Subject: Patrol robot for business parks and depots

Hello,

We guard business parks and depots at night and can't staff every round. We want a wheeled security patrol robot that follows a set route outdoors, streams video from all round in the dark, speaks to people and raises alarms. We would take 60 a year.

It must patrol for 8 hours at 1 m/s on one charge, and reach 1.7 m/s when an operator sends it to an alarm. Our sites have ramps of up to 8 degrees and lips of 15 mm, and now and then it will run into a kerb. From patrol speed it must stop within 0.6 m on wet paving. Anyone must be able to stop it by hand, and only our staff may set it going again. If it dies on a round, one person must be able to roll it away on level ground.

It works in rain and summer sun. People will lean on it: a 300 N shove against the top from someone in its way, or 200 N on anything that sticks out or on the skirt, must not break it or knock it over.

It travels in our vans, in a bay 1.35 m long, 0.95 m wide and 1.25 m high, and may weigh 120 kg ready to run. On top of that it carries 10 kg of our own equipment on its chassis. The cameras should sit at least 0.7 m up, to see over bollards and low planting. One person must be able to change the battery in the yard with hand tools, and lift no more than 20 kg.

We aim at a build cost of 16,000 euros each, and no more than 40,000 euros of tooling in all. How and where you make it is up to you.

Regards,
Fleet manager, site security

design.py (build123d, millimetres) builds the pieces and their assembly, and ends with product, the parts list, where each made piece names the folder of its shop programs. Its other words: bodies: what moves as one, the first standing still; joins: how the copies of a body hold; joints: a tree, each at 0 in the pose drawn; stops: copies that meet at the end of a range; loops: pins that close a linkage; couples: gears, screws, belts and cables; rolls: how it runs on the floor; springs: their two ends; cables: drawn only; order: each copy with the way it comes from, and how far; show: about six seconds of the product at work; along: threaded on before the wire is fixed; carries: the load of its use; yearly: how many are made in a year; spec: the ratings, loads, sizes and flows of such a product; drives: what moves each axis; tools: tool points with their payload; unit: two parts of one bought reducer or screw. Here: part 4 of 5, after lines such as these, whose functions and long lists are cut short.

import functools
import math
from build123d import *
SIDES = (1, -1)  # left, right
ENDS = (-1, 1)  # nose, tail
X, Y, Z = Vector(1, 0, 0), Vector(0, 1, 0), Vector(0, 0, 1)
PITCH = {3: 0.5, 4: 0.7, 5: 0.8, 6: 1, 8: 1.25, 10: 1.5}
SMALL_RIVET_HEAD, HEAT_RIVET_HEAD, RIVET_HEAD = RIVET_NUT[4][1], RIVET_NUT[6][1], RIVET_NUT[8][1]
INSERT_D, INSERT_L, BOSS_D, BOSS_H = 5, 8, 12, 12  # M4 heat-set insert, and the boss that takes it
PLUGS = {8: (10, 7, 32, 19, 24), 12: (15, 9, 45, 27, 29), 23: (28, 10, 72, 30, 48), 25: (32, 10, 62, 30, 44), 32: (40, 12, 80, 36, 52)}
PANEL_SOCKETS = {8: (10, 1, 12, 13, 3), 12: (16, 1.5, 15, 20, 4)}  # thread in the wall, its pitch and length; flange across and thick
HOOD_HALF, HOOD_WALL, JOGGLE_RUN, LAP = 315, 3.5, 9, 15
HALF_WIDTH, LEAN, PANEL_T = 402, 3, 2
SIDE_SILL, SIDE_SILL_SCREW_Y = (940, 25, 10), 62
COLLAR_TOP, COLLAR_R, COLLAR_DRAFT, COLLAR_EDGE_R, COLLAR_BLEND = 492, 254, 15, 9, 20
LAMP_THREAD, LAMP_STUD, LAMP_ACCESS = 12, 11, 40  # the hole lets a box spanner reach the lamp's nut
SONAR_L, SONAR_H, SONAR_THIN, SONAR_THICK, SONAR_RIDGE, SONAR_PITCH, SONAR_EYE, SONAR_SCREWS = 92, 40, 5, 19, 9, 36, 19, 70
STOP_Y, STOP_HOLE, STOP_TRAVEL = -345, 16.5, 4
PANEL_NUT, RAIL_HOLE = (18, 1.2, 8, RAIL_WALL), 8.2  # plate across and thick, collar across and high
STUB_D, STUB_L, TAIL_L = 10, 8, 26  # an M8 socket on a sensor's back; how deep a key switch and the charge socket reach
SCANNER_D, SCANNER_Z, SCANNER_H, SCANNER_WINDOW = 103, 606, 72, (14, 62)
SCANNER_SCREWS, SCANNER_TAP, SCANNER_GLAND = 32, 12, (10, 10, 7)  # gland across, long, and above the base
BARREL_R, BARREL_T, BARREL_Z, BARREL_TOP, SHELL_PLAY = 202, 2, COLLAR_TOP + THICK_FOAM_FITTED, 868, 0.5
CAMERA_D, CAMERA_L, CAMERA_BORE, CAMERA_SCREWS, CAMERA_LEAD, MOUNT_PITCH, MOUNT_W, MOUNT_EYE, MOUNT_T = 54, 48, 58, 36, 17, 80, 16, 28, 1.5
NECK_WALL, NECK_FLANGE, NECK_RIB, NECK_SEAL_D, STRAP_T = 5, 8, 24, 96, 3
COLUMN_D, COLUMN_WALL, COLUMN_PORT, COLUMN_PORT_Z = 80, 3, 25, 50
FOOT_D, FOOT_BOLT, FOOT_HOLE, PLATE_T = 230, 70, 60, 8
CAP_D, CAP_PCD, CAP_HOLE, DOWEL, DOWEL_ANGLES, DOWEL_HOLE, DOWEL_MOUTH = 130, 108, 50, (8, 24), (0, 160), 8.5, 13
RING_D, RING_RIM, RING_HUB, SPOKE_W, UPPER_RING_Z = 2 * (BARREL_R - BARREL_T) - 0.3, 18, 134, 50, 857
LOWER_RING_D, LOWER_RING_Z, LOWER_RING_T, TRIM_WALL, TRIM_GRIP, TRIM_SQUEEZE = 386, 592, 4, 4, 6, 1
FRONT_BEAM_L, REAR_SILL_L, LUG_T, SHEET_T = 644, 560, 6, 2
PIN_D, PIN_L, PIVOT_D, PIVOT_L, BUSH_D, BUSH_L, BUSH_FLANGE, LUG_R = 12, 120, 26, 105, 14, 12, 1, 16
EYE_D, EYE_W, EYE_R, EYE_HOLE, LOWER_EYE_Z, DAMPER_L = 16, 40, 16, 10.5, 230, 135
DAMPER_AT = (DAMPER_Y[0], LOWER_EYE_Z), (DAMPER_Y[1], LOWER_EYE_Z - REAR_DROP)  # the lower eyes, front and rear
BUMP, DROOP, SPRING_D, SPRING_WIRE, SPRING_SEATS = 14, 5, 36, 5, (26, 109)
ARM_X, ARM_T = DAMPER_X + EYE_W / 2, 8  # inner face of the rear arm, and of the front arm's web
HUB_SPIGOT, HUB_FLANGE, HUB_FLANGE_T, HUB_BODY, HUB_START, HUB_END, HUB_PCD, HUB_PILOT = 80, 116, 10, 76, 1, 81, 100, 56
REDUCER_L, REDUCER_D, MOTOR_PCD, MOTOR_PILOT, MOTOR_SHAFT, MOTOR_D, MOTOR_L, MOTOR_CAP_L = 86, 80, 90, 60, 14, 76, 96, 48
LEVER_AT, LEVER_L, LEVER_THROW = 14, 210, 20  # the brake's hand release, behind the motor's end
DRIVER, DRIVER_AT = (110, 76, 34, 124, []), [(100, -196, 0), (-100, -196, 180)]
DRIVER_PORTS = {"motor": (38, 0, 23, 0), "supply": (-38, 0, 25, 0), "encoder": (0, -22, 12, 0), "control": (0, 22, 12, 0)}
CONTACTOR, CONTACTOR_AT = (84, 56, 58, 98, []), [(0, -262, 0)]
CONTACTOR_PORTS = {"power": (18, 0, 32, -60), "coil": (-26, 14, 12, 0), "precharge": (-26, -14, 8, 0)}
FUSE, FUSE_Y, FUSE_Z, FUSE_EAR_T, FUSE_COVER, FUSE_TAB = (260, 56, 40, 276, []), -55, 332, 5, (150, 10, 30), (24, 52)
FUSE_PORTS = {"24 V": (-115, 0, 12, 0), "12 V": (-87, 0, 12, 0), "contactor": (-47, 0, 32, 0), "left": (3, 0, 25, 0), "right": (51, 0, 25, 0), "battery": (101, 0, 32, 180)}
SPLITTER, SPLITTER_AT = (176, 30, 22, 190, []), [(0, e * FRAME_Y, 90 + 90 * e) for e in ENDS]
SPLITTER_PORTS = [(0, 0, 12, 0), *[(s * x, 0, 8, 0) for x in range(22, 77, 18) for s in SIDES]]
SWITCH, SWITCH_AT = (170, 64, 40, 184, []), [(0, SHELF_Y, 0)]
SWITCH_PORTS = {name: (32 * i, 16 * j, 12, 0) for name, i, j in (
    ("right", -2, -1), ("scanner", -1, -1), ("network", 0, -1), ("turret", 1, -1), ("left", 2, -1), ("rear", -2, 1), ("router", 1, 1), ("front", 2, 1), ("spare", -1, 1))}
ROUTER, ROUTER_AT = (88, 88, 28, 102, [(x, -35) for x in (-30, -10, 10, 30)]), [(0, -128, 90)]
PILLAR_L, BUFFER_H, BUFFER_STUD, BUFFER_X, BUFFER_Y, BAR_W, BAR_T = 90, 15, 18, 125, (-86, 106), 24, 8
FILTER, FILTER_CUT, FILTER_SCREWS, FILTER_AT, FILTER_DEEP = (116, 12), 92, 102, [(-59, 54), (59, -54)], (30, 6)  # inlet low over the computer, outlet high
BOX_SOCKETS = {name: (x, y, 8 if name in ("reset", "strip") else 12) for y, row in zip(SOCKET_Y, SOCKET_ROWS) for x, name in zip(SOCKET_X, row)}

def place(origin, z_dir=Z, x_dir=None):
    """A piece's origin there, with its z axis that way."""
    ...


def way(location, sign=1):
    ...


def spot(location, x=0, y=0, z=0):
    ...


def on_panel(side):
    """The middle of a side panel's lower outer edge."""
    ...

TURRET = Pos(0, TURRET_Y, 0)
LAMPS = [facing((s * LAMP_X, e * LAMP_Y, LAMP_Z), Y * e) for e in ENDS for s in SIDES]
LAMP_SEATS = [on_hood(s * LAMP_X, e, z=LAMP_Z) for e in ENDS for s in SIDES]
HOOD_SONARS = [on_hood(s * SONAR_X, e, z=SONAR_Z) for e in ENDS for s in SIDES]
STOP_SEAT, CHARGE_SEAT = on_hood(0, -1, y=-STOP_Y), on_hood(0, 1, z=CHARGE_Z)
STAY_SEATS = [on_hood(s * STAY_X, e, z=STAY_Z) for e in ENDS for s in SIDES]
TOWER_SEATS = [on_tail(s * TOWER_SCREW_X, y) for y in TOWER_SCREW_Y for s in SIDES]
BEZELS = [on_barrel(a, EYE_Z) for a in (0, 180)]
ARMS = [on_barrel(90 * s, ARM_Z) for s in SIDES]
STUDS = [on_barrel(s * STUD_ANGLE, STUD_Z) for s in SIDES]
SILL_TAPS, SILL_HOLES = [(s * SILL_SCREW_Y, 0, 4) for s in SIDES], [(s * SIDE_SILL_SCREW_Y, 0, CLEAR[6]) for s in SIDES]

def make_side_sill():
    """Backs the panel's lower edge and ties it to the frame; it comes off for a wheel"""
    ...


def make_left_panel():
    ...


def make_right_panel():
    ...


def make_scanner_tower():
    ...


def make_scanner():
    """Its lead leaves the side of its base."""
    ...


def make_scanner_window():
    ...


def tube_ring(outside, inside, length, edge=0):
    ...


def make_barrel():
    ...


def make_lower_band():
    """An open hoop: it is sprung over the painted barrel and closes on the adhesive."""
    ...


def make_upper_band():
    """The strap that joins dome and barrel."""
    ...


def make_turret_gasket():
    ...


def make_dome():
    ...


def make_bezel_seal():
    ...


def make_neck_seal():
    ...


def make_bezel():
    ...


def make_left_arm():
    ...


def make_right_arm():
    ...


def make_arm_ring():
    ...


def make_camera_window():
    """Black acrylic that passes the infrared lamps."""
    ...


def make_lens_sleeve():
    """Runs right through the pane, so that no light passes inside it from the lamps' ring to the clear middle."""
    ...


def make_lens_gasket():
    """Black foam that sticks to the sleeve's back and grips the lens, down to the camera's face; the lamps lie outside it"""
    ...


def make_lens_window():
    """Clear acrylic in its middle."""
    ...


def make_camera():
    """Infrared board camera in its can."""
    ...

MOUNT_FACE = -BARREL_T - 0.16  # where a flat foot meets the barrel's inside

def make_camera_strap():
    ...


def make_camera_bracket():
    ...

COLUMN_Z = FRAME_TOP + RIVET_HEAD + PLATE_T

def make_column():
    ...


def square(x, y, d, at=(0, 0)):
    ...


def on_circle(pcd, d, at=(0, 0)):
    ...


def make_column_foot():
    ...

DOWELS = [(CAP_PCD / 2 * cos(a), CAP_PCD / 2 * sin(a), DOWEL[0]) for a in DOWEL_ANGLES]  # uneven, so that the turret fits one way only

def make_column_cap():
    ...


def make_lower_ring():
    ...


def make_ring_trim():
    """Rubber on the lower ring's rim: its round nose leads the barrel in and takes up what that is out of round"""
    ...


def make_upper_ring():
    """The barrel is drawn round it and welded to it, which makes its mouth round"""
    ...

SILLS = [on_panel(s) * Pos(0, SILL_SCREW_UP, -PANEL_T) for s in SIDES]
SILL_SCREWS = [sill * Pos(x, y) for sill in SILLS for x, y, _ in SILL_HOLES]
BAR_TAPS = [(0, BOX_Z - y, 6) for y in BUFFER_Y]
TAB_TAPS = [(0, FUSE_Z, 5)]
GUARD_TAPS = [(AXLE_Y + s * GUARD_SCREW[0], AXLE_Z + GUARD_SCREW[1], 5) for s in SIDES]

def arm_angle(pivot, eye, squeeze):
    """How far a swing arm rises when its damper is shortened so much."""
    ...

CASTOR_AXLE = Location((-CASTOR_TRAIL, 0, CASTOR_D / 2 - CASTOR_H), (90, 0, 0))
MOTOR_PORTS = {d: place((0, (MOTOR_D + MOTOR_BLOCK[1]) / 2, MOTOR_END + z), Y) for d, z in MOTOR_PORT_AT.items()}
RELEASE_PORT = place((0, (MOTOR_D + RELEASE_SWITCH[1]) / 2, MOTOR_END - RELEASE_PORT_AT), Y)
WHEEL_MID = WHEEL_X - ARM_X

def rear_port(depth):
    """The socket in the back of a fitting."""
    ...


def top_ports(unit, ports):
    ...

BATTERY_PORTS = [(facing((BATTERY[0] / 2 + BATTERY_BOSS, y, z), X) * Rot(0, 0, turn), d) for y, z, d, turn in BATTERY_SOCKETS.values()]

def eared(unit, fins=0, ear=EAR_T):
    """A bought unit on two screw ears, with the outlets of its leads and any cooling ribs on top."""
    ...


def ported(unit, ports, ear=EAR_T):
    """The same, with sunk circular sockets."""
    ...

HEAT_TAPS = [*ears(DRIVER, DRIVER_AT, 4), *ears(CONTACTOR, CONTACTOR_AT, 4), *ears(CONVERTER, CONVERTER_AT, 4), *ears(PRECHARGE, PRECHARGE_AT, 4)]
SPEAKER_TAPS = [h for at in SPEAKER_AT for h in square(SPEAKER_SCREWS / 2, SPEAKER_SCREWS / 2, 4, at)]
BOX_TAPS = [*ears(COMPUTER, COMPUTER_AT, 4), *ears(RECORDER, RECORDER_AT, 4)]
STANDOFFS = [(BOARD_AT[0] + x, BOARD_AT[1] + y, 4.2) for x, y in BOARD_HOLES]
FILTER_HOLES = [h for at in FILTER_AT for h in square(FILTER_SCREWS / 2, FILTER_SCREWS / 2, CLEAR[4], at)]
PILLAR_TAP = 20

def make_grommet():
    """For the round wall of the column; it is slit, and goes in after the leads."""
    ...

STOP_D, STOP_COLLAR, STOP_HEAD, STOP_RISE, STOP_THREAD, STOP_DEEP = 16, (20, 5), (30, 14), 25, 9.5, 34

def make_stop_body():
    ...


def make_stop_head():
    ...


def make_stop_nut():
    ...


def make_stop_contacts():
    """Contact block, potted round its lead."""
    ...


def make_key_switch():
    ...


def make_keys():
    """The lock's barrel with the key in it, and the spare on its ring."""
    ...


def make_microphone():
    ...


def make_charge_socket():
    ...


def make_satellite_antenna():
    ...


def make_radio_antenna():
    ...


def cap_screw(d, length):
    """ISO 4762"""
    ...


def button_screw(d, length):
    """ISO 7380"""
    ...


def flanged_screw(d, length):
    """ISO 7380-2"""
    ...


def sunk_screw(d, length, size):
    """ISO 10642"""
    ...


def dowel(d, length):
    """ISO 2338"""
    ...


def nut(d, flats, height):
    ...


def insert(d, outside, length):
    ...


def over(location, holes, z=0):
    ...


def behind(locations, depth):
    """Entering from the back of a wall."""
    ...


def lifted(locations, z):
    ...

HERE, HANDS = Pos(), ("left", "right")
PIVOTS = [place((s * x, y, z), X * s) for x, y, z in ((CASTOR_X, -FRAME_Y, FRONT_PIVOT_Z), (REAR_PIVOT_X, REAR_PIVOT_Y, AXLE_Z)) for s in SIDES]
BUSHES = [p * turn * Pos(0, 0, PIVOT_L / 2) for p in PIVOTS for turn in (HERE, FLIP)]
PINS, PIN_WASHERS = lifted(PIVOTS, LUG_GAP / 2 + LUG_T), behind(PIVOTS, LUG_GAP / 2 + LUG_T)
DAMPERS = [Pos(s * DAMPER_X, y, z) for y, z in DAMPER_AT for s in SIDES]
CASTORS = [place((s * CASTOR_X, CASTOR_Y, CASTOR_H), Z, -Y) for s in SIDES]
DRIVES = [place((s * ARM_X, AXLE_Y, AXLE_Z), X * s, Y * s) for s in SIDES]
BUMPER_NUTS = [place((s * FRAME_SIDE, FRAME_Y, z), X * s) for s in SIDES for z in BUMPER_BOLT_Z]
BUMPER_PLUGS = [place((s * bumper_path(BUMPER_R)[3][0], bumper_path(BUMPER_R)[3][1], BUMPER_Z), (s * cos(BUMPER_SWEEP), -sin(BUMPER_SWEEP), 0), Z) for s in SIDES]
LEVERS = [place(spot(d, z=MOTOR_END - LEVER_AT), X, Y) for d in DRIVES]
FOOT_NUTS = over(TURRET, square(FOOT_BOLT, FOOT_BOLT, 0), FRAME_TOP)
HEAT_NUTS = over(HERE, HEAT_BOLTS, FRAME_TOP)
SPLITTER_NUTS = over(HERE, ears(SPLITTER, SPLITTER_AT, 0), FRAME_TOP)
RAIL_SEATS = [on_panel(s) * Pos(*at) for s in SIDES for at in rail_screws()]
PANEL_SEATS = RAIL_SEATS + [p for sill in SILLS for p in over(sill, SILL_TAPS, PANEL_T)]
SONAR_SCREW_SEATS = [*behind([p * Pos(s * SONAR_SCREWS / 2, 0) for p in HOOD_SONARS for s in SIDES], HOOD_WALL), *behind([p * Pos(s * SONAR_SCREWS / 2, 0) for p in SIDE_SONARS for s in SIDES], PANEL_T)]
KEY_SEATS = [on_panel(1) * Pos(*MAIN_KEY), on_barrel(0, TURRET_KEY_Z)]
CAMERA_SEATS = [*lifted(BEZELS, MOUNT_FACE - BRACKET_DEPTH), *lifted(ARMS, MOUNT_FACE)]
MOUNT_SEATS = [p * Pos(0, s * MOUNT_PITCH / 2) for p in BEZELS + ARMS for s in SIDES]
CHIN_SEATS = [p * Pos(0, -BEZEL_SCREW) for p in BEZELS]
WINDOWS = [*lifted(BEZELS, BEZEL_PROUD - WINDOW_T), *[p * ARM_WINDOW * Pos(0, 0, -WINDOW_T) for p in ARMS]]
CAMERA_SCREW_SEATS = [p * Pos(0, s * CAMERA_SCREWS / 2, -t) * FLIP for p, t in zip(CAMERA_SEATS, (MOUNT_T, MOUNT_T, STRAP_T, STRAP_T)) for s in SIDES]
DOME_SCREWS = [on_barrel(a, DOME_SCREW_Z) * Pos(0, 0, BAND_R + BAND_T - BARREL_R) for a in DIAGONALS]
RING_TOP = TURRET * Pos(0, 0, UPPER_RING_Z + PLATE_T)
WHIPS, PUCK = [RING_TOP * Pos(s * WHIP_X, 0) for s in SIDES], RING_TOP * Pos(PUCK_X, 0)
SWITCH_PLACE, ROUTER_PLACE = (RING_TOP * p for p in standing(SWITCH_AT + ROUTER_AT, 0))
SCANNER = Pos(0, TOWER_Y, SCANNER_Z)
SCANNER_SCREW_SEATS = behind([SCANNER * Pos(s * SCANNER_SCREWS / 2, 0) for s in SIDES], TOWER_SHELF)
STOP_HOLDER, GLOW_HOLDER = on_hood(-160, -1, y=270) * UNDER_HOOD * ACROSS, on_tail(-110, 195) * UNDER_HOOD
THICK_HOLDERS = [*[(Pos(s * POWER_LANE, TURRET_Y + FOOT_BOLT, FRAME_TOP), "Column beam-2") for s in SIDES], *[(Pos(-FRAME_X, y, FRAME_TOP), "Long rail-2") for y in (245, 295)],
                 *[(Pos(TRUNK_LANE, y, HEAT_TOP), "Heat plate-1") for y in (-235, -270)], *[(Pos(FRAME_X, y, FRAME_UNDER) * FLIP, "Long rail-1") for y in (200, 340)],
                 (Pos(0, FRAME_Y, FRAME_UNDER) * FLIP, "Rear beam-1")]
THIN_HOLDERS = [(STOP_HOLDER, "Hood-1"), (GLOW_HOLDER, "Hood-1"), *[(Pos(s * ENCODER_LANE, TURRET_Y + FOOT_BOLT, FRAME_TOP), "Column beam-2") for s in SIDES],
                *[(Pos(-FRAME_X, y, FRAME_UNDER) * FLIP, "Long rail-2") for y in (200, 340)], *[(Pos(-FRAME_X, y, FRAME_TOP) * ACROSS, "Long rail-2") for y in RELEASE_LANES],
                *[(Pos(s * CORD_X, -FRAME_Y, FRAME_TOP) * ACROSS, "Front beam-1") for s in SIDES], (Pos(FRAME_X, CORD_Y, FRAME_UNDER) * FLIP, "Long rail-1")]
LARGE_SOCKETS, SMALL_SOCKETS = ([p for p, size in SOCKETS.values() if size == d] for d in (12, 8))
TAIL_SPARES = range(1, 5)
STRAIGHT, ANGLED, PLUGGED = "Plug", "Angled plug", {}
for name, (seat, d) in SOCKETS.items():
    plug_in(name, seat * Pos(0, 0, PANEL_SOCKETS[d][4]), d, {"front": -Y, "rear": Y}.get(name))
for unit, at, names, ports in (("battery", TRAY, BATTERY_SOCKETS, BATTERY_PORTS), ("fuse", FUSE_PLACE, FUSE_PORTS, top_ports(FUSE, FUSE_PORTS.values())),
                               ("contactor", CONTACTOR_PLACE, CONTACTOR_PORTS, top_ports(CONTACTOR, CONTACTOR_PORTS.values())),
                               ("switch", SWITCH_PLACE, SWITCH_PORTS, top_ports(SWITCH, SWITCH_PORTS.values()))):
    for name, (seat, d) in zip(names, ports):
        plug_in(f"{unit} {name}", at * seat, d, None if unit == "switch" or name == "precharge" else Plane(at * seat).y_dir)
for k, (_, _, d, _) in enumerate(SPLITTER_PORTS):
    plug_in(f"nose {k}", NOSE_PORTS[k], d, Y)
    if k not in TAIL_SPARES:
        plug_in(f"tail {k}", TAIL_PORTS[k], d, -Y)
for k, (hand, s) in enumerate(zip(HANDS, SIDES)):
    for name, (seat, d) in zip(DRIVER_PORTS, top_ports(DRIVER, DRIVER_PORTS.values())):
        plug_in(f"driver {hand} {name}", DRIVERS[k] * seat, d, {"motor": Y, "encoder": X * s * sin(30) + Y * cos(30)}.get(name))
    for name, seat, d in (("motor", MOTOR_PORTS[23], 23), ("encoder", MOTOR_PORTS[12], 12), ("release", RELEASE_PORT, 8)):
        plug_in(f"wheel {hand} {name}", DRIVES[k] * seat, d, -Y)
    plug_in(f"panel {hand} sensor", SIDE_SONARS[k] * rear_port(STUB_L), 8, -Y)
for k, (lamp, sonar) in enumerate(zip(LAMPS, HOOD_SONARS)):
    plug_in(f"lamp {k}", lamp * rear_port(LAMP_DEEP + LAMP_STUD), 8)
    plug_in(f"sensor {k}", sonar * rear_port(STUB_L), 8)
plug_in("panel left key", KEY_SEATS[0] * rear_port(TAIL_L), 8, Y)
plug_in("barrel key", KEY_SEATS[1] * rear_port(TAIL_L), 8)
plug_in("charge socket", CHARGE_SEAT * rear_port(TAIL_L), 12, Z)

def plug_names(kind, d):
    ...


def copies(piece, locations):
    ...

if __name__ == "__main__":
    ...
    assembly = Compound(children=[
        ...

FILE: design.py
        *copies(button_screw(4, 10), SONAR_SCREW_SEATS),  # Sensor screw
        STOP_SEAT * make_stop_body(),  # Stop button-1
        STOP_SEAT * make_stop_head(),  # Stop button head-1
        STOP_SEAT * Pos(0, 0, 1.8 - HOOD_WALL) * make_stop_nut(),  # Stop button nut-1
        STOP_SEAT * make_stop_contacts(),  # Stop button contacts-1
        CHARGE_SEAT * make_charge_socket(),  # Charge socket-1
        *copies(nut(22, 27, 4), behind([CHARGE_SEAT], HOOD_WALL + 0.1)),  # Charge socket nut
        HERE * make_scanner_tower(),  # Scanner tower-1
        SCANNER * make_scanner(),  # Scanner-1
        SCANNER * Pos(0, 0, SCANNER_WINDOW[0]) * make_scanner_window(),  # Scanner window-1
        *copies(tube_ring(18, 6.4, 1.6), SCANNER_SCREW_SEATS),  # Large washer
        *copies(cap_screw(6, 16), lifted(SCANNER_SCREW_SEATS, 1.6)),  # Scanner screw
        *copies(insert(4, INSERT_D, INSERT_L), behind(TOWER_SEATS + MOUNT_SEATS + CHIN_SEATS, 0)),  # Insert
        *copies(button_screw(4, 10), behind(TOWER_SEATS, HOOD_WALL)),  # Tower screw
        TURRET * Pos(0, 0, COLLAR_TOP) * make_turret_gasket(),  # Turret gasket-1
        *copies(make_side_sill(), SILLS),  # Side sill
        *copies(sunk_screw(6, 20, 4), SILL_SCREWS),  # Sill screw
        on_panel(1) * make_left_panel(),  # Left panel-1
        on_panel(-1) * make_right_panel(),  # Right panel-1
        *copies(flanged_screw(4, 8), PANEL_SEATS),  # Panel screw
        *copies(make_key_switch(), KEY_SEATS),  # Key switch
        *copies(make_keys(), KEY_SEATS),  # Keys
        *copies(nut(12, 15, 3), [*behind(KEY_SEATS[:1], PANEL_T), *behind(KEY_SEATS[1:], BARREL_T + 0.19)]),  # Key switch nut
        TURRET * Pos(0, 0, COLUMN_Z - PLATE_T) * make_column_foot(),  # Column foot-1
        TURRET * Pos(0, 0, COLUMN_Z) * make_column(),  # Column-1
        TURRET * Pos(0, 0, LOWER_RING_Z) * make_lower_ring(),  # Lower ring-1
        TURRET * Pos(0, 0, LOWER_RING_Z) * make_ring_trim(),  # Ring trim-1
        TURRET * Pos(0, 0, UPPER_RING_Z - PLATE_T) * make_column_cap(),  # Column cap-1
        *copies(dowel(*DOWEL), over(TURRET, DOWELS, UPPER_RING_Z - PLATE_T)),  # Guide pin
        TURRET * place((0, COLUMN_D / 2, COLUMN_Z + COLUMN_PORT_Z), Y) * make_grommet(),  # Grommet-1
        *copies(cap_screw(8, 25), lifted(FOOT_NUTS, RIVET_HEAD + PLATE_T)),  # Column screw
        SWITCH_PLACE * ported(SWITCH, SWITCH_PORTS.values()),  # Camera switch-1
        ROUTER_PLACE * eared(ROUTER),  # Router-1
        TURRET * Pos(0, 0, UPPER_RING_Z) * make_upper_ring(),  # Upper ring-1
        *copies(cap_screw(6, 16), over(RING_TOP, on_circle(CAP_PCD, 0))),  # Ring screw
        PUCK * make_satellite_antenna(),  # Satellite antenna-1
        *copies(nut(12, 15, 3), behind([PUCK], PLATE_T)),  # Satellite antenna nut
        *copies(make_radio_antenna(), WHIPS),  # Radio antenna
        *copies(nut(8, 13, 4), behind(WHIPS, PLATE_T)),  # Radio antenna nut
        TURRET * make_barrel(),  # Barrel-1
        TURRET * make_lower_band(),  # Lower band-1
        TURRET * make_upper_band(),  # Upper band-1
        TURRET * make_dome(),  # Dome-1
        *copies(button_screw(4, 12), DOME_SCREWS),  # Dome screw
        *copies(make_bezel(), BEZELS),  # Bezel
        ARMS[0] * make_left_arm(),  # Left arm-1
        ARMS[1] * make_right_arm(),  # Right arm-1
        *copies(make_bezel_seal(), BEZELS),  # Bezel seal
        *copies(make_neck_seal(), ARMS),  # Neck seal
        *copies(make_arm_ring(), WINDOWS[2:]),  # Arm ring
        *copies(make_camera_window(), WINDOWS),  # Camera window
        *copies(make_lens_window(), WINDOWS),  # Lens window
        *copies(make_lens_sleeve(), WINDOWS),  # Lens sleeve
        *copies(make_lens_gasket(), behind(WINDOWS, 0)),  # Lens gasket
        *copies(make_camera(), CAMERA_SEATS),  # Camera
        *copies(make_camera_bracket(), lifted(BEZELS, MOUNT_FACE)),  # Camera bracket
        *copies(make_camera_strap(), lifted(ARMS, MOUNT_FACE)),  # Camera strap
        *copies(cap_screw(3, 8), CAMERA_SCREW_SEATS),  # Camera screw

        *copies(button_screw(4, 10), behind(MOUNT_SEATS[:4], MOUNT_T - MOUNT_FACE)),  # Mount screw
        *copies(button_screw(4, 12), behind(MOUNT_SEATS[4:], STRAP_T - MOUNT_FACE)),  # Arm screw
        *copies(button_screw(4, 8), behind(CHIN_SEATS, BARREL_T + 0.04)),  # Bezel screw
        *copies(make_microphone(), STUDS),  # Microphone
        *copies(nut(10, 13, 3), behind(STUDS, BARREL_T + 0.14)),  # Microphone nut
    ])


# ---------------------------------------------------------------- the product

def n(name, *numbers):
    return [f"{name}-{k}" for k in numbers]


def run(name, first, count):
    return n(name, *range(first, first + count))


def each(k, *names):
    """The k-th set (from 0) of these pieces; a name with a count has so many in a set."""
    return [c for name in names for c in (run(name[0], k * name[1] + 1, name[1]) if isinstance(name, tuple) else n(name, k + 1))]


def plug_copy(name):
    kind, d, _ = PLUGGED[name]
    return f"{kind} M{d}-{plug_names(kind, d).index(name) + 1}"


def plugs_on(*units):
    return [plug_copy(name) for name in PLUGGED if name.startswith(tuple(unit + " " for unit in units))]


def made(names, material, finish):
    return {name: {"folder": name.lower().replace(" ", "_"), "material": material, "finish": finish} for name in names}


def bought(name, material, finish, grams, *threads, **more):
    return {"bought": name, "material": material, "finish": finish, "grams": grams, **({"threads": list(threads)} if threads else {}), **more}


def thread(d, z0, z1, male=False, at=(0, 0), pitch=None):
    return {"male": male, "d": d, "pitch": pitch or PITCH[d], "from": [*at, z0], "to": [*at, z1]}


def panel_nut(d, pitch, height, grams, material="brass", finish="nickel"):
    return bought(f"panel nut M{d} x {pitch}", material, finish, grams, thread(d, 0, height, pitch=pitch))


def port_threads(*ports):
    return [{"male": False, "d": d, "pitch": 1, "from": spot(seat), "to": spot(seat, z=-PLUGS[d][1] - 1)} for seat, d in ports]


def box_socket(d, kind):
    stem, pitch, tail, _, t = PANEL_SOCKETS[d]
    return bought(f"sealed panel socket M{d}, {kind}, IP67, with flying leads", "brass", "nickel", 2 * d - 6, thread(stem, 0, -tail, True, pitch=pitch), thread(d, t, t - PLUGS[d][1] - 1, pitch=1))


def plug(d, name, grams):
    return bought(name, "PA6", "black plastic", grams, thread(d, 0, -PLUGS[d][1], True, pitch=1))


GLOSS, CYAN, SILVER, MATT, POWDER = "#0c0c0f gloss paint", "#14c4f0 gloss paint", "#c9ccce paint", "#1c1d1f paint", "black paint"
WELDED = ["Rear beam", "Column beam", "Front sill", "Rear sill", "Bumper post", "Rear lug", "Body lug", "Skirt stay",
          "Battery tray", "Box bar", "Fuse tab", "Bumper bar", "Bumper stay", "Pivot tube", "Front arm", "Front web", "Rear arm", "Gusset"]
MOTOR = "brushless servo motor 48 V 550 W, 1.75 N m, 3000 rpm, IP65, with spring-applied brake 24 V 2 N m, hand release with its switch (2 NC) and 1024-line encoder"
REDUCER = "planetary reducer 80 mm, 25:1, 110 N m"
# A rear damper carries 295 N and a front one 327: over the preload they sag 5.2 and 6.0 from the rebound ring. With the castors swung round, the front one still carries 89.
DAMPER = "coil-over damper 135 mm, spring 43 N/mm preloaded to 70 N, rubber end stops"
CASTOR = "swivel castor, top plate 140 x 110, 160 x 40 rubber, 135 kg"
BEARING = "ball bearing 6007-2RS C3, 35 x 62 x 14"
WHEEL = "wheel 12 inch, block-tread tubeless tyre 310 x 80 on an 8-inch alloy rim, 4 holes on 70"
LASER_SCANNER = "laser scanner, 16 lines, PoE 8 W, IP67"
STOP = "emergency stop button 16 mm, 30 mm head, twist release, 2 NC, IP65, with potted lead"
KEY_SWITCH = "key switch 12 mm, 2 positions, 60 V 1 A, IP65, with M8 socket and two keys on a ring"
PLUG_RATINGS = {23: ", 4 poles of 30 A and a brake pair", 25: ", 2 poles of 40 A", 32: ", 2 poles of 80 A"}

PIECES = {
    **made(WELDED, "mild steel S235", POWDER), **made(["Battery clamp"], "mild steel S235", POWDER),
    **made(["Long rail", "Front beam", "Post", "Front lug", "Damper post"], "structural steel S355", POWDER),
    **made(["Hood", "Dome", "Lamp pod"], "ASA", GLOSS), **made(["Side rail"], "ASA", CYAN),
    **made(["Scanner tower", "Left arm", "Right arm"], "PA12", GLOSS), **made(["Bezel"], "PA12", SILVER), **made(["Body bracket"], "PA12", "grey plastic"),
    **made(["Left panel", "Right panel", "Mudguard"], "aluminium 5052-H32", MATT), **made(["Barrel", "Upper ring"], "aluminium 5052-H32", GLOSS), **made(["Lower band", "Upper band"], "aluminium 5052-H32", SILVER),
    **made(["Heat plate", "Electronics box", "Box lid", "Camera bracket", "Camera strap", "Column foot", "Column cap", "Lower ring"], "aluminium 5052-H32", "aluminium"),
    **made(["Column", "Hub housing", "Outer spacer", "Arm ring", "Side sill"], "aluminium 6061-T6", "aluminium"),
    **made(["Axle", "Inner spacer"], "steel C45", "zinc steel"),
    **made(["Camera window"], "acrylic", "#08080a plastic"), **made(["Lens window"], "acrylic", "clear"), **made(["Lens sleeve"], "aluminium 6061-T6", MATT),
    **made(["Turret gasket", "Lid gasket", "Lens gasket", "Battery pad", "Skirt pad"], "foam", "black rubber"), **made(["Motion board"], "FR4", "green"),
    **{name: {"bought": size} for name, size in {
        "Bumper screw": "ISO4762 M8x25", "Wheel screw": "ISO4762 M8x20", "Column screw": "ISO4762 M8x25", "Hub screw": "ISO4762 M6x25", "Motor screw": "ISO4762 M5x16",
        "Clamp screw": "ISO4762 M6x12", "Heat plate screw": "ISO4762 M6x25", "Ring screw": "ISO4762 M6x16", "Fuse block screw": "ISO4762 M5x12",
        "Relay rail screw": "ISO7380 M4x8", "Relay rail nut": "ISO4032 M4",
        "Scanner screw": "ISO4762 M6x16", "Fan screw": "ISO4762 M4x35", "Unit screw": "ISO4762 M4x8", "Splitter screw": "ISO4762 M4x16", "Board screw": "ISO4762 M3x8", "Camera screw": "ISO4762 M3x8",
        "Mudguard screw": "ISO7380 M5x10", "Lid screw": "ISO7380 M6x12", "Sensor screw": "ISO7380 M4x10", "Tower screw": "ISO7380 M4x10", "Mount screw": "ISO7380 M4x10", "Bezel screw": "ISO7380 M4x8",
        "Arm screw": "ISO7380 M4x12", "Filter screw": "ISO7380 M4x8", "Sill screw": "ISO10642 M6x20", "Guide pin": "ISO2338 8x24", "Bracket insert": "INSERT M6x12",
        "Castor bolt": "ISO4017 M10x25", "Castor nut": "ISO7040 M10", "Pivot nut": "ISO7040 M10", "Pivot washer": "ISO7089 M10",
        "Damper bolt": "ISO4017 M10x65", "Damper washer": "ISO7089 M10", "Damper nut": "ISO7040 M10",
        "Radio antenna nut": "ISO4035 M8", "Clinch nut M4": "CLINCH M4", "Clinch nut M6": "CLINCH M6", "Standoff": "STANDOFF M3x10", "Insert": "INSERT M4x8"}.items()},
    "Dome screw": {"bought": "ISO7380 M4x12", "finish": "stainless steel"},
    **{name: bought(f"flanged button screw ISO 7380-2 M{d} x {length}", "stainless steel 304", "stainless steel", grams, thread(d, 0, -length, True))
       for name, d, length, grams in (("Panel screw", 4, 8, 1.4), ("Body screw", 6, 16, 5.2))},
    **{f"Rivet nut M{d}": bought(f"blind rivet nut M{d}, {head} head, sheet {grip}, steel", "zinc steel", "zinc steel", grams, thread(d, start, end))
       for d, head, grip, grams, start, end in ((4, "flat", "0.5-3", 1.38, -5.5, -10), (6, "flat", "3-5.5", 4.7, -10, -16.5), (8, "reduced", "0.5-3", 5.33, -8.4, -16.4))},
    "Large washer": bought("large washer ISO 7093 M6 x 18", "stainless steel 304", "stainless steel", 2.8),
    "Pivot pin": bought("shoulder screw ISO 7379 12 x 120, M10, hardened and ground", "alloy steel 42CrMo4", "zinc steel", 132, thread(10, -PIN_L, -PIN_L - 16, True)),
    "Bonded seal": bought("bonded seal M6, 6.7 x 11 x 1, nitrile", "zinc steel", "zinc steel", 0.4),
    "Lid pillar": bought("hexagon standoff M6 x 90, female-female, 10 across flats, brass", "brass", "nickel", 56, thread(6, 0, PILLAR_TAP), thread(6, PILLAR_L, PILLAR_L - PILLAR_TAP)),
    "Panel nut": bought("bonding fastener, M4 collar 8 x 3 on a round plate 18", "stainless steel 304", "stainless steel", 3.2, thread(4, -PANEL_NUT[3], PANEL_NUT[1])),
    **{f"Cable holder {d}": bought(f"self-adhesive tie mount 13 x 13 with its tie, round a cable of {d}", "PA6", "black plastic", 0.8) for d in (6, 8)},
    "Bush": bought("flanged composite bush 12 x 14 x 12, flange 20", "mild steel strip with sintered bronze and PTFE lining", "tin-plated steel", 4.9),
    "Tube plug": bought("ribbed plug for tube 25 x 25 x 1-2.5", "LDPE", "black plastic", 3.7),
    "Contact strip": bought("safety contact edge 18 x 18, EPDM, 2 NC, 24 V, self-adhesive", "rubber EPDM", "#2c2d30 rubber", 220),
    "Castor plate": bought(CASTOR, "zinc steel", "zinc steel", 723), "Castor fork": bought(CASTOR, "zinc steel", "zinc steel", 912), "Castor wheel": bought(CASTOR, "rubber", "#26272a rubber", 667),
    "Damper body": bought(DAMPER, "steel", "black paint", 190), "Damper rod": bought(DAMPER, "steel", "chrome", 130), "Damper spring": bought(DAMPER, "spring steel", "red paint", 105),
    "Bump ring": bought(DAMPER, "rubber NR", "black rubber", 3), "Rebound ring": bought(DAMPER, "rubber NBR", "black rubber", 1), "Damper sleeve": bought(DAMPER, "steel", "steel", 37),
    "Bearing outer ring": bought(BEARING, "bearing steel 100Cr6", "steel", 105), "Bearing inner ring": bought(BEARING, "bearing steel 100Cr6", "steel", 50),
    "Bore circlip": bought("internal circlip DIN 472 62 x 2", "spring steel", "blackened steel", 11, flexible=True),
    "Axle circlip": bought("external circlip DIN 471 35 x 1.5", "spring steel", "blackened steel", 4, flexible=True),
    "Shaft seal": bought("rotary shaft seal 40 x 62 x 7, type A, nbr", "rubber NBR", "black rubber", 18), "Axle cap": bought("end cap seal 28 x 7, nbr", "rubber NBR", "black rubber", 5),
    "Axle key": bought("parallel key DIN 6885 A 6 x 6 x 28", "steel C45", "steel", 7.5), "Motor key": bought("parallel key DIN 6885 A 5 x 5 x 16", "steel C45", "steel", 3),
    "Reducer housing": bought(REDUCER, "steel", "blackened steel", 1500, *[thread(6, 0, -10, at=h[:2]) for h in on_circle(HUB_PCD, 0)], *[thread(5, -REDUCER_L, 12 - REDUCER_L, at=h[:2]) for h in on_circle(MOTOR_PCD, 0)]),
    "Reducer output": bought(REDUCER, "steel", "steel", 800), "Reducer input": bought(REDUCER, "steel", "steel", 160),
    "Motor stator": bought(MOTOR, "aluminium", "black paint", 1500, *port_threads(*[(seat, d) for d, seat in MOTOR_PORTS.items()])),
    "Motor rotor": bought(MOTOR, "steel", "steel", 700), "Motor brake": bought(MOTOR, "steel", "zinc steel", 480),
    "Motor encoder": bought(MOTOR, "PC", "green plastic", 30), "Motor cap": bought(MOTOR, "aluminium", "black paint", 80), "Brake lever": bought(MOTOR, "steel", "red paint", 130),
    "Release switch": bought(MOTOR, "PBT-GF30", "black plastic", 20, *port_threads((RELEASE_PORT, 8))),
    "Rim": bought(WHEEL, "aluminium A356", "aluminium", 930), "Tyre": bought(WHEEL, "rubber NR", "black rubber", 1600),
    "Battery": bought("lithium (NMC) battery pack 48 V 40 Ah, IP65, with handholds, keyed sockets, fuses, protection board, thermistor, precharge and key-operated isolator", "PC-ABS", "#27508c plastic", 15000,
                      *port_threads(*BATTERY_PORTS)),
    "Servo driver": bought("brushless servo driver 48 V, 15 A, 30 A peak, CAN, two safe-torque-off inputs, 24 V logic and brake inputs, cooled through its base, keyed sockets, IP65", "aluminium", "blackened steel", 450,
                           *port_threads(*top_ports(DRIVER, DRIVER_PORTS.values()))),
    "Contactor": bought("sealed DC contactor 48 V 100 A in a case with keyed sockets, coil 24 V with suppressor, mirror contact", "PBT-GF30", "black plastic", 320, *port_threads(*top_ports(CONTACTOR, CONTACTOR_PORTS.values()))),
    "Precharge resistor": bought("aluminium-housed resistor 68 ohm 50 W, potted twin lead", "aluminium", "brass", 35),
    "Fuse block": bought("sealed fuse and distribution block 58 V with keyed sockets: 60 A to the contactor, 2 x 30 A on to the drivers, 2 x 5 A for the converters", "PBT-GF30", "red plastic", 600,
                         *port_threads(*top_ports(FUSE, FUSE_PORTS.values()))),
    **{f"Converter {volts} V": bought(f"DC converter 48 V to {volts} V {amps} A, IP67, potted leads", "aluminium", "aluminium", 270) for volts, amps in ((12, 15), (24, 5))},
    "Speaker": bought("weatherproof loudspeaker 66 mm with amplifier and loop-through, 12 V 5 W", "steel", "black paint", 140), "Fan": bought("axial fan 60 x 60 x 25, 12 V 2 W, IP55", "PBT-GF30", "black plastic", 60),
    "Fan guard": bought("finger guard 60 x 60", "PA6", "black plastic", 5), "Grommet": bought("slit grommet for a 25 mm hole in tube, bore 19", "rubber EPDM", "black rubber", 2.3),
    "Lead sleeve": bought("slit flanged cable sleeve 11 x 4 x 25", "rubber EPDM", "black rubber", 2.6), "Ring trim": bought("rubber edge trim 14 x 12 for 4 mm plate, cut to length", "rubber EPDM", "black rubber", 150),
    "Splitter": bought("distribution box, eight M8 ports of 3 poles and an M12 trunk port of 12, 30 V 3 A, IP67", "PA6", "yellow plastic", 150, *port_threads(*top_ports(SPLITTER, SPLITTER_PORTS))),
    "Computer": bought("fanless navigation computer 12 V 25 W with inertial unit, CAN and audio output", "aluminium", "#3a3d42 paint", 750),
    "Router": bought("LTE and Wi-Fi router with satellite receiver, PoE 6 W", "aluminium", "#2f5fa8 paint", 260), "Recorder": bought("solid-state video recorder, USB, 5 V 3 W", "aluminium", "#3a3d42 paint", 110),
    "Safety relay": bought("two-channel safety relay 24 V for a top-hat rail, 22.5 x 99 x 114, 4 NO 6 A and 1 NC, with monitored reset and plug-in terminals", "PA6", "yellow plastic", 190),
    "Relay rail": bought("slotted top-hat rail EN 60715 35 x 7.5, cut to 42", "zinc steel", "zinc steel", 15), "End clamp": bought("end clamp with a spring clip for a 35 mm top-hat rail, 6 wide", "PA6", "grey plastic", 5),
    "Camera switch": bought("vehicle Ethernet switch, eight M12 ports with PoE, 12 V 6 W, IP67", "aluminium", "#3a3d42 paint", 620, *port_threads(*top_ports(SWITCH, SWITCH_PORTS.values()))),
    **{name: bought(f"{kind} 116 x 116 for a cut-out of 92, with mat and gasket, IP55", "ABS", "grey plastic", grams, *[thread(4, 0, INSERT_L, at=h[:2]) for h in square(FILTER_SCREWS / 2, FILTER_SCREWS / 2, 0)])
       for name, kind, grams in (("Filter fan", "filter fan 12 V 3 W, 20 m3/h,", 190), ("Outlet filter", "outlet filter", 90))},
    "Corner seal": bought("neutral-cure silicone sealant, one bead", "silicone", "grey rubber", 5),
    **{name: bought("polyurethane body sealant, one bead", "rubber PU", "black rubber", grams) for name, grams in (("Bezel seal", 1.6), ("Neck seal", 1.1))},
    "Power socket": box_socket(12, "L-coded, 4 poles, 16 A; 12 V and 24 V on separate pairs"), "Driver socket": box_socket(12, "A-coded, 8 poles"), "Trunk socket": box_socket(12, "A-coded, 12 poles"),
    "Contactor socket": box_socket(12, "B-coded, 5 poles"), "Network socket": box_socket(12, "X-coded, 8 poles"), "Stop socket": box_socket(8, "4 poles"), "Reset socket": box_socket(8, "3 poles"),
    "Ring socket": box_socket(8, "B-coded, 5 poles"),
    "Socket nut M16": panel_nut(16, 1.5, 3, 2.8), "Socket nut M10": panel_nut(10, 1, 3, 1.7), "Lamp nut": panel_nut(LAMP_THREAD, 1, 4, 4.6),
    **{f"{kind} M{d}": plug(d, f"{'straight' if kind == STRAIGHT else 'angled'} plug M{d}{PLUG_RATINGS.get(d, '')}, IP67, keyed to its own socket and moulded on its lead", round(0.1 * d * d))
       for kind, d, _ in PLUGGED.values()},
    **{f"Port cap M{d}": plug(d, f"screw cap M{d}, IP67", round(0.015 * d * d)) for d in PANEL_SOCKETS},
    "Rubber mount": bought("rubber buffer mount 20 x 15 M6, two studs 18 mm", "rubber NR", "black rubber", 21, thread(6, 0, -BUFFER_STUD, True), thread(6, BUFFER_H, BUFFER_H + BUFFER_STUD, True)),
    "Light ring": bought("side-bending LED strip 12 x 4, cyan, 12 V 10 W, IP67, self-adhesive, potted lead", "silicone", "#20dcec plastic", 105),
    **{name: bought(f"LED lamp 42 mm, {kind}, IP67, M8 socket", "aluminium", finish, 28, thread(LAMP_THREAD, 0, -LAMP_STUD, True, pitch=1), *port_threads((rear_port(LAMP_STUD), 8)))
       for name, kind, finish in (("Headlamp", "white, 12 V 3 W", "#f2f2ec plastic"), ("Tail lamp", "red, 12 V 1 W", "#b01818 plastic"))},
    "Range sensor": bought("ultrasonic range sensor with two transducers, two brass inserts and an M8 socket, beam 90 x 30 degrees, 3 m, 12 V 15 mA, IP67", "ABS", "#202124 plastic", 45,
                           *[thread(4, 0, 9, at=(s * SONAR_SCREWS / 2, 0)) for s in SIDES], *port_threads((rear_port(STUB_L), 8))),
    "Stop button": bought(STOP, "PA6", "black plastic", 5, thread(16, -STOP_THREAD, -0.5, True, pitch=1)), "Stop button head": bought(STOP, "PA6", "#c8182c plastic", 6),
    "Stop button nut": bought(STOP, "PA6", "grey plastic", 1.5, thread(16, -5.9, -2, pitch=1)), "Stop button contacts": bought(STOP, "PA6", "grey plastic", 12),
    "Charge socket": bought("charge socket 22 mm, 3 poles, 60 V 15 A, with cap, IP67, L-coded M12 socket behind", "PA6", "black plastic", 25, thread(22, 0, -14, True, pitch=1), *port_threads((rear_port(TAIL_L), 12))),
    "Charge socket nut": panel_nut(22, 1, 4, 8.5),
    "Scanner": bought(LASER_SCANNER, "aluminium", "#18191c paint", 780, *[thread(6, 0, SCANNER_TAP, at=(s * SCANNER_SCREWS / 2, 0)) for s in SIDES]), "Scanner window": bought(LASER_SCANNER, "PC", "#123a58 plastic", 50),
    "Key switch": bought(KEY_SWITCH, "zinc", "chrome", 18, thread(12, 0, -14, True, pitch=1), *port_threads((rear_port(TAIL_L), 8))),
    "Keys": bought(KEY_SWITCH, "brass", "#1a1a1c plastic", 10), "Key switch nut": panel_nut(12, 1, 3, 2.1),
    "Satellite antenna": bought("satellite antenna, active, 60 mm, M12 stud", "ABS", "black plastic", 70, thread(12, 0, -20, True, pitch=1)), "Satellite antenna nut": panel_nut(12, 1, 3, 2.1),
    "Radio antenna": bought("LTE and Wi-Fi rod antenna, M8 stud", "ABS", "black plastic", 20, thread(8, 0, -18, True)),
    "Camera": bought("infrared IP camera 54 mm, M12 lens 110 degrees, audio input, PoE 4 W, IP66", "aluminium", "#1b1c22 paint", 130, *[thread(3, 0, 8, at=(0, s * CAMERA_SCREWS / 2)) for s in SIDES]),
    "Microphone": bought("panel microphone 15 mm, 5 V, IP65", "brass", "chrome", 9, thread(10, 0, -14, True, pitch=1)), "Microphone nut": panel_nut(10, 1, 3, 1.7),
}
for name, holes, t in (("Box bar", BAR_TAPS, BAR_T), ("Fuse tab", TAB_TAPS, LUG_T), ("Rear arm", GUARD_TAPS, ARM_T), ("Side sill", SILL_TAPS, -SIDE_SILL[2])):
    PIECES[name]["threads"] = [thread(d, 0, t, at=(x, y)) for x, y, d in holes]

CORNERS = [f"{hand} {end}" for end in ("front", "rear") for hand in HANDS]
BODIES, JOINTS, LOOPS, STOPS, SPRINGS = {"frame": n("Long rail", 1), "stop button": n("Stop button head", 1)}, [], [], [], []
for k, corner in enumerate(CORNERS):
    arm, damper, rod, pivot, eye = f"{corner} arm", f"{corner} damper", f"{corner} rod", spot(PIVOTS[k]), DAMPERS[k]
    droop, bump = (arm_angle(pivot[1:], DAMPER_AT[k // 2], squeeze) for squeeze in (-DROOP, BUMP))
    BODIES[arm] = each(k, "Pivot tube", ("Bush", 2)) + each(k + 4, "Damper sleeve", "Damper bolt", "Damper washer", "Damper nut")
    BODIES[damper], BODIES[rod] = each(k, "Damper body", "Rebound ring", "Damper spring"), each(k, "Damper rod", "Bump ring")
    JOINTS += [{"name": arm, "type": "hinge", "on": "frame", "moves": arm, "at": pivot, "axis": [1, 0, 0], "range": [droop, bump], "holds_by": "load"},
               {"name": damper, "type": "hinge", "on": "frame", "moves": damper, "at": spot(eye, z=DAMPER_L), "axis": [1, 0, 0]},
               {"name": rod, "type": "slide", "on": damper, "moves": rod, "at": spot(eye), "axis": [0, 0, 1], "range": [-DROOP, BUMP]}]
    LOOPS.append({"between": [rod, arm], "at": spot(eye), "axis": [1, 0, 0]})
    STOPS += [{"joint": arm, "at": bump, "between": each(k, "Bump ring", "Damper body")}, {"joint": arm, "at": droop, "between": each(k, "Damper rod", "Rebound ring")}]
    SPRINGS.append({"copy": f"Damper spring-{k + 1}", "from": [rod, spot(eye, z=SPRING_SEATS[0])], "to": [damper, spot(eye, z=SPRING_SEATS[1])]})
for k, hand in enumerate(HANDS):
    BODIES[f"{hand} front arm"] += each(k, "Front arm", "Front web", "Castor plate", ("Castor bolt", 4), ("Castor nut", 4))
    BODIES[f"{hand} swivel"], BODIES[f"{hand} castor"] = each(k, "Castor fork"), each(k, "Castor wheel")
    BODIES[f"{hand} rear arm"] += each(k, "Rear arm", "Gusset", "Hub housing", ("Bearing outer ring", 2), "Outer spacer", "Bore circlip", "Shaft seal", ("Hub screw", 4), "Reducer housing",
                                       "Motor stator", "Motor brake", "Motor encoder", "Motor cap", "Release switch", ("Motor screw", 4), "Mudguard", ("Mudguard screw", 2)) + plugs_on(f"wheel {hand}")
    BODIES[f"{hand} wheel"] = each(k, "Axle", ("Bearing inner ring", 2), "Inner spacer", "Axle circlip", "Axle cap", "Axle key", "Reducer output", "Rim", "Tyre", ("Wheel screw", 4))
    BODIES[f"{hand} rotor"] = each(k, "Motor rotor", "Motor key", "Reducer input")
    JOINTS += [{"name": f"{hand} {part}", "type": "hinge", "on": f"{hand} {on}", "moves": f"{hand} {part}", "at": spot(at), "axis": axis} for part, on, at, axis in (
        ("wheel", "rear arm", DRIVES[k] * Pos(0, 0, WHEEL_MID), [1, 0, 0]), ("rotor", "rear arm", DRIVES[k] * Pos(0, 0, -REDUCER_L), [1, 0, 0]),
        ("swivel", "front arm", CASTORS[k], [0, 0, 1]), ("castor", "swivel", CASTORS[k] * CASTOR_AXLE, [1, 0, 0]))]
    BODIES[f"{hand} release"] = each(k, "Brake lever")
    JOINTS.append({"name": f"{hand} release", "type": "hinge", "on": f"{hand} rear arm", "moves": f"{hand} release", "at": spot(LEVERS[k]), "axis": [-1, 0, 0], "range": [0, LEVER_THROW],
                   "holds_by": each(k, "Motor cap", "Brake lever")})
for k, name in enumerate(("main key", "reset key")):
    BODIES[name] = each(k, "Keys")
    JOINTS.append({"name": name, "type": "hinge", "on": "frame", "moves": name, "at": spot(KEY_SEATS[k]), "axis": way(KEY_SEATS[k]), "range": [0, 90], "holds_by": each(k, "Key switch", "Keys")})
# The stop button latches when pressed and is freed by a twist; only its stroke is a joint
JOINTS.append({"name": "stop button", "type": "slide", "on": "frame", "moves": "stop button", "at": spot(STOP_SEAT), "axis": way(STOP_SEAT, -1), "range": [0, STOP_TRAVEL], "holds_by": ["Stop button-1", "Stop button head-1"]})


def joined(how, firsts, seconds):
    """Pairs them off in turn; the shorter list serves several each."""
    count = max(len(firsts), len(seconds))
    return [[firsts[k * len(firsts) // count], seconds[k * len(seconds) // count], how] for k in range(count)]


RAILS = n("Long rail", 1, 2)
COVERS, COVER_SEALS = n("Bezel", 1, 2) + ["Left arm-1", "Right arm-1"], n("Bezel seal", 1, 2) + n("Neck seal", 1, 2)
JOINS = [
    # MIG welds in steel, TIG in aluminium
    *[j for beam in ("Front beam-1", "Rear beam-1", "Column beam-1", "Column beam-2") for j in joined("weld", [beam], RAILS)],
    *joined("weld", n("Box bar", 1, 2), n("Long rail", 2)), *joined("weld", run("Body lug", 1, 4), ["Front beam-1", "Rear beam-1"]), ["Upper ring-1", "Barrel-1", "weld"],
    *joined("weld", n("Fuse tab", 1, 2), n("Long rail", 1)),
    *[j for name in ("Post", "Damper post", "Body lug") for j in joined("weld", run(name, 1, 4), RAILS * 2)],
    *joined("weld", run("Post", 1, 4), ["Front sill-1", "Rear sill-1"]), *joined("weld", ["Battery tray-1"], ["Front sill-1", "Rear sill-1"]),
    *joined("weld", n("Bumper post", 1, 2), ["Rear beam-1"]), *joined("weld", run("Front lug", 1, 4), ["Front beam-1"]), *joined("weld", run("Rear lug", 1, 4), ["Rear sill-1"]),
    *joined("weld", run("Skirt stay", 1, 4), ["Front beam-1", "Rear beam-1"]), *joined("weld", n("Bumper stay", 1, 2), ["Bumper bar-1"]),
    *joined("weld", run("Pivot tube", 1, 4), n("Front arm", 1, 2) + n("Rear arm", 1, 2)), *joined("weld", run("Pivot tube", 1, 4), n("Front web", 1, 2) + n("Gusset", 1, 2)),
    *joined("weld", n("Front web", 1, 2) + n("Gusset", 1, 2), n("Front arm", 1, 2) + n("Rear arm", 1, 2)), *joined("weld", ["Column-1"], ["Column foot-1", "Lower ring-1", "Column cap-1"]),
    *joined("crimp", run("Rivet nut M8", 1, 8), n("Column beam", 2, 1, 2, 1) + n("Bumper post", 1, 1, 2, 2)), *joined("crimp", run("Rivet nut M6", 1, 4), RAILS),
    *joined("crimp", run("Rivet nut M4", 1, 4), ["Front beam-1", "Rear beam-1"]),
    *joined("press", run("Clinch nut M6", 1, 8), ["Battery tray-1"]), *joined("press", run("Clinch nut M4", 1, len(BOX_TAPS)) + run("Standoff", 1, len(STANDOFFS)), ["Electronics box-1"]),
    *joined("press", run("Bush", 1, 8), run("Pivot tube", 1, 4)), *joined("press", n("Tube plug", 1, 2), ["Bumper bar-1"]),
    *joined("press", run("Bearing outer ring", 1, 4), n("Hub housing", 1, 2)), *joined("press", run("Bearing inner ring", 1, 4), n("Axle", 1, 2)), *joined("press", n("Shaft seal", 1, 2), n("Hub housing", 1, 2)),
    ["Grommet-1", "Column-1", "snap"], *joined("press", n("Guide pin", 1, 2), ["Column cap-1"]), ["Lead sleeve-1", "Bumper bar-1", "press"], *joined("press", n("Axle cap", 1, 2), n("Axle", 1, 2)),
    *joined("snap", n("Bore circlip", 1, 2), n("Hub housing", 1, 2)), *joined("snap", n("Axle circlip", 1, 2), n("Axle", 1, 2)),
    *joined("clamp", n("End clamp", 1, 2), ["Relay rail-1"]),
    *joined("press", run("Insert", 1, 14), n("Scanner tower", 1, 1, 1, 1) + n("Bezel", 1, 1, 2, 2) + n("Left arm", 1, 1) + n("Right arm", 1, 1) + n("Bezel", 1, 2)),
    *joined("press", run("Bracket insert", 1, 4), run("Body bracket", 1, 4)),
    # Methacrylate adhesive on the bodywork; strips, gaskets, pads and tie mounts are self-adhesive
    *joined("glue", n("Side rail", 1, 2) + run("Body bracket", 1, 4) + run("Lamp pod", 1, 4) + ["Light ring-1", "Turret gasket-1"], ["Hood-1"]),
    *joined("glue", run("Panel nut", 1, len(RAIL_SEATS)), n("Side rail", 1, 2)), *joined("glue", run("Battery pad", 1, 4), n("Battery clamp", 1, 2)),
    *[[f"Cable holder {d}-{k}", host, "glue"] for d, holders in ((6, THIN_HOLDERS), (8, THICK_HOLDERS)) for k, (_, host) in enumerate(holders, 1)],
    *[j for name in ("Camera window", "Lens window", "Lens gasket") for j in joined("glue", run(name, 1, 4), run("Lens sleeve", 1, 4))],
    *joined("glue", COVER_SEALS, COVERS), *joined("glue", COVER_SEALS, ["Barrel-1"]),
    *joined("glue", run("Skirt pad", 1, 4), run("Skirt stay", 1, 4)), *joined("glue", run("Corner seal", 1, 4), ["Electronics box-1"]), ["Ring trim-1", "Lower ring-1", "glue"],
    *joined("glue", run("Camera window", 1, 4), COVERS), *joined("glue", n("Arm ring", 1, 2), COVERS[2:]),
    ["Lower band-1", "Barrel-1", "glue"], ["Dome-1", "Upper band-1", "glue"], ["Contact strip-1", "Bumper bar-1", "glue"], ["Lid gasket-1", "Box lid-1", "glue"],
]


def put(pieces, source=None, travel=40):
    pieces = [pieces] if isinstance(pieces, str) else pieces
    return {"put": pieces, "from": [round(v, 5) for v in source], "travel": travel} if source else {"put": pieces}


def put_round(pieces, *moves):
    """By several straight moves, listed from its place outward."""
    return {"put": pieces, "path": [[round(v, 2) for v in move] for move in moves]}


def fit(name, locations, first=1, travel=40):
    """Each copy comes down its own axis; those that are parallel share a step."""
    steps = {}
    for k, location in enumerate(locations):
        steps.setdefault(way(location), []).append(f"{name}-{first + k}")
    return [put(pieces, source, travel) for source, pieces in steps.items()]


def group(name, steps, source, travel):
    return [{"group": name, "steps": steps}, put("@" + name, source, travel)]


def pivot_steps(k):
    out = X * SIDES[k % 2]
    return [*fit("Pivot pin", PINS[k:k + 1], k + 1, 140), *fit("Pivot washer", PIN_WASHERS[k:k + 1], k + 1, 20), *fit("Pivot nut", PIN_WASHERS[k:k + 1], k + 1, 20),
            put(each(k, "Damper body", "Damper rod", "Damper spring", "Bump ring", "Rebound ring") + n("Damper sleeve", k + 1, k + 5), Y * (1 if k < 2 else -1), 45),
            put(n("Damper washer", k + 1), out), put(n("Damper bolt", k + 1, k + 5), out, 80), put_round(n("Damper washer", k + 5), out * -55, Z * -300),
            put_round(n("Damper nut", k + 1), out * -30, Z * 150), put_round(n("Damper nut", k + 5), out * -55, Z * -300)]


def front_corner(k):
    steps = [put(each(k, "Front arm")), put(each(k, "Pivot tube"), Z), put(each(k, "Front web"), Y + Z, 60), *fit("Bush", BUSHES[2 * k:2 * k + 2], 2 * k + 1),
             put(each(k, "Castor plate", "Castor fork", "Castor wheel"), -Z), put(each(k, ("Castor bolt", 4)), Z),
             *[put_round(n("Castor nut", 4 * k + j + 1, 4 * k + j + 3), Z * -16, X * s * 60) for j, s in enumerate(SIDES)]]
    return group(f"{HANDS[k]} castor unit", steps, -Z, 150) + pivot_steps(k)


def rear_corner(k):
    out = X * SIDES[k]
    hub = [put(each(k, "Hub housing")), put(n("Bearing outer ring", 2 * k + 1) + n("Bearing inner ring", 2 * k + 1), out, 80), put(each(k, "Outer spacer", "Inner spacer"), out, 70),
           put(n("Bearing outer ring", 2 * k + 2) + n("Bearing inner ring", 2 * k + 2), out), put(each(k, "Bore circlip"), out), put(each(k, "Shaft seal"), out),
           put(each(k, "Axle"), out, 90), put(each(k, "Axle circlip"), -out), put(each(k, "Axle cap"), out)]
    reducer = [put(each(k, "Reducer housing", "Reducer output", "Reducer input")), put(each(k, "Axle key"), Y * SIDES[k], 15)]
    motor = [put(each(k, "Motor stator", "Motor rotor", "Motor brake", "Motor encoder", "Motor cap", "Brake lever", "Release switch")), put(each(k, "Motor key"), Y * SIDES[k], 15)]
    steps = [put(each(k, "Rear arm")), put(n("Pivot tube", k + 3), -out, 30), put(each(k, "Gusset"), Z), *fit("Bush", BUSHES[2 * k + 4:2 * k + 6], 2 * k + 5),
             *group(f"{HANDS[k]} hub", hub, out, 30), *group(f"{HANDS[k]} reducer", reducer, -out, 60), put(each(k, ("Hub screw", 4)), out),
             *group(f"{HANDS[k]} motor", motor, -out, 40), put(each(k, ("Motor screw", 4)), -out)]
    guard = [put(each(k, "Mudguard"), out), put(each(k, ("Mudguard screw", 2)), out)]
    return group(f"{HANDS[k]} drive unit", steps, Y * 0.5 - Z, 200) + pivot_steps(k + 2) + guard + [put(plugs_on(f"wheel {HANDS[k]}"), Z)]


def sides(name, travel=40):
    """The odd copies come from the left, the even ones from the right."""
    return [put(n(name, 1, 3), X, travel), put(n(name, 2, 4), -X, travel)]


def sensor(k, seat):
    return [*fit("Range sensor", [seat], k + 1), *fit("Sensor screw", SONAR_SCREW_SEATS[2 * k:2 * k + 2], 2 * k + 1)]


def key_switch(k):
    return [put(each(k, "Key switch", "Keys"), way(KEY_SEATS[k])), put(each(k, "Key switch nut"), way(KEY_SEATS[k], -1))]


def reach_in(name, length, *moves):
    """A plug that is screwed in once the body is on: out along its axis, then through a service opening or under the skirt."""
    return put_round([plug_copy(name)], Vector(way(PLUGGED[name][2])) * length, *moves)

def eye(k, mount):
    out, back = way((BEZELS + ARMS)[k]), way((BEZELS + ARMS)[k], -1)
    front = [put(COVERS[k]), put(n("Insert", 2 * k + 5, 2 * k + 6) + n("Insert", k + 13) * (k < 2), back), *[put(each(k, pane), way(WINDOWS[k])) for pane in ("Camera window", "Lens sleeve", "Lens window")],
             *[put(n("Arm ring", k - 1), way(WINDOWS[k]))] * (k > 1), put(each(k, "Lens gasket"), back, 70), {"put": [COVER_SEALS[k]], "in_place": "poured"}]
    camera = [put(each(k, "Camera")), put(mount, back), put(each(k, ("Camera screw", 2)), back)]
    screws = each(k, ("Mount screw", 2), "Bezel screw") if k < 2 else each(k - 2, ("Arm screw", 2))
    return [*group(f"cover {k + 1}", front, out, 40), *group(f"camera {k + 1}", camera, back, 70), put_round(screws, Vector(back) * 100, Z * -400)]


FRAME_STEPS = [
    put("Front beam-1"), put(RAILS, Y), put("Rear beam-1", Y), put(n("Column beam", 1, 2), Z), put(run("Post", 1, 4) + n("Bumper post", 1, 2), -Z), put(["Front sill-1", "Rear sill-1"], -Z),
    put(run("Front lug", 1, 4), -Z), put(run("Rear lug", 1, 4), Y), *sides("Damper post"), put(run("Body lug", 1, 4), Z), put(n("Skirt stay", 1, 2), -Y), put(n("Skirt stay", 3, 4), Y),
    put("Battery tray-1", -Z), put(n("Box bar", 1, 2), -X), put(n("Fuse tab", 1, 2), X),
    *fit("Rivet nut M8", FOOT_NUTS + BUMPER_NUTS), *fit("Rivet nut M6", HEAT_NUTS), *fit("Rivet nut M4", SPLITTER_NUTS), put(run("Clinch nut M6", 1, 4), -Z),
    *fit("Clinch nut M6", behind(SILL_SCREWS, 0), 5), *fit("Skirt pad", STAY_SEATS),
    *group("bumper", [put("Bumper bar-1"), put(n("Bumper stay", 1, 2), -Y), *fit("Tube plug", BUMPER_PLUGS), put("Lead sleeve-1", -Y), put("Contact strip-1", Y)], Y, 80), *fit("Bumper screw", BUMPER_NUTS)]
HEAT_SCREWS = len(HEAT_TAPS + SPEAKER_TAPS)
POWER_STEPS = [
    put("Battery-1", X, 600), *[step for k, s in enumerate(SIDES) for step in group(
        f"{HANDS[k]} clamp", [put(each(k, "Battery clamp")), put(each(k, ("Battery pad", 2)), X * -s - Z, 30)], X * s, 60)], put(run("Clamp screw", 1, 4), Z),
    *group("power plate", [put("Heat plate-1"), put(n("Servo driver", 1, 2) + n("Speaker", 1, 2) + ["Contactor-1", "Precharge resistor-1", "Converter 12 V-1", "Converter 24 V-1", "Fan-1"], Z),
                           put("Fan guard-1", Z), put(run("Unit screw", 1, HEAT_SCREWS) + run("Fan screw", 1, 4), Z)], Y * 0.3 + Z, 100),
    put(run("Heat plate screw", 1, 4), Z), put(n("Splitter", 1, 2), Z), put(run("Splitter screw", 1, 4), Z), put("Fuse block-1", X), put(n("Fuse block screw", 1, 2), X), put(run("Rubber mount", 1, 4), -X),
    *group("electronics", [put("Electronics box-1"), put(run("Clinch nut M4", 1, len(BOX_TAPS)) + run("Standoff", 1, len(STANDOFFS)), X), {"put": run("Corner seal", 1, 4), "in_place": "poured"},
                           put(run("Power socket", 1, 3) + n("Driver socket", 1, 2) + n("Trunk socket", 1, 2) + each(0, "Stop socket", "Contactor socket", "Reset socket", "Network socket"), X),
                           put("Stop socket-2", -Y), put(n("Stop socket", 3, 4) + ["Ring socket-1"], Y), *[put_round(n("Socket nut M10", *ks), Y * -12 * e, X * -100) for e, ks in zip(ENDS, ((3,), (4, 5, 6)))],
                           put(run("Socket nut M16", 1, len(LARGE_SOCKETS)) + n("Socket nut M10", 1, 2) + ["Motion board-1", "Computer-1", "Recorder-1", "Relay rail-1"], -X, 100),
                           put(n("Relay rail screw", 1, 2), Z), put_round(n("Relay rail nut", 1, 2), Z * -12, X * -100),
                           put(run("Board screw", 1, len(STANDOFFS)) + run("Unit screw", HEAT_SCREWS + 1, len(BOX_TAPS)), -X, 100),
                           *[put(piece, -X, 100) for piece in ("End clamp-1", "Safety relay-1", "End clamp-2")]], -X, 100),
    put(run("Lid pillar", 1, 4), -X, 100),
    *group("lid", [put("Box lid-1"), put("Lid gasket-1", X), put(["Filter fan-1", "Outlet filter-1"], -X), put(run("Filter screw", 1, len(FILTER_HOLES)), X)], -X, 40),
    put(run("Bonded seal", 1, 4), -X), put(run("Lid screw", 1, 4), -X),
    *fit("Cable holder 8", [p for p, _ in THICK_HOLDERS]), *fit("Cable holder 6", [p for p, _ in THIN_HOLDERS[2:]], 3),
    put([plug_copy(name) for name in BOX_SOCKETS] + plugs_on("fuse", "battery"), X), put([plug_copy(f"{hand} release") for hand in HANDS], Y),
    put(plugs_on("driver", "contactor", "nose", "tail") + run("Port cap M8", 1, len(TAIL_SPARES)), Z)]
BODY_STEPS = [
    put("Hood-1"), put("Side rail-1", X), put("Side rail-2", -X), *fit("Panel nut", behind(RAIL_SEATS, 0)), put(run("Body bracket", 1, 4), -Z),
    put(run("Bracket insert", 1, 4), -Z), *fit("Lamp pod", LAMP_SEATS), put(n("Headlamp", 1, 2), -Y), put(n("Tail lamp", 1, 2), Y),
    *fit("Lamp nut", behind(LAMPS, 0), travel=80),
    *[step for k, seat in enumerate(HOOD_SONARS) for step in sensor(k, seat)], *fit("Cable holder 6", [STOP_HOLDER, GLOW_HOLDER]),
    put(["Stop button-1", "Stop button head-1"], way(STOP_SEAT)), put("Stop button nut-1", way(STOP_SEAT, -1)), put("Stop button contacts-1", way(STOP_SEAT, -1)),
    put("Charge socket-1", way(CHARGE_SEAT)), put("Charge socket nut-1", way(CHARGE_SEAT, -1)), put("Light ring-1", Z), put("Turret gasket-1", Z),
    *group("tower", [put("Scanner tower-1"), *fit("Insert", behind(TOWER_SEATS, 0)), put(["Scanner-1", "Scanner window-1"], Y, 120), put(n("Large washer", 1, 2), -Z, 170), put(n("Scanner screw", 1, 2), -Z, 170)], Z, 80),
    *fit("Tower screw", behind(TOWER_SEATS, 0))]
BODY_PLUG_STEPS = [*[reach_in(f"lamp {k}", 102, X * 400 * SIDES[k % 2]) for k in range(4)], *[reach_in(f"sensor {k}", 12, Z * -200) for k in range(4)], reach_in("charge socket", 12, Z * -220),
                   *[reach_in(name, 15, X * -300) for name in ("stop", "ring")]]
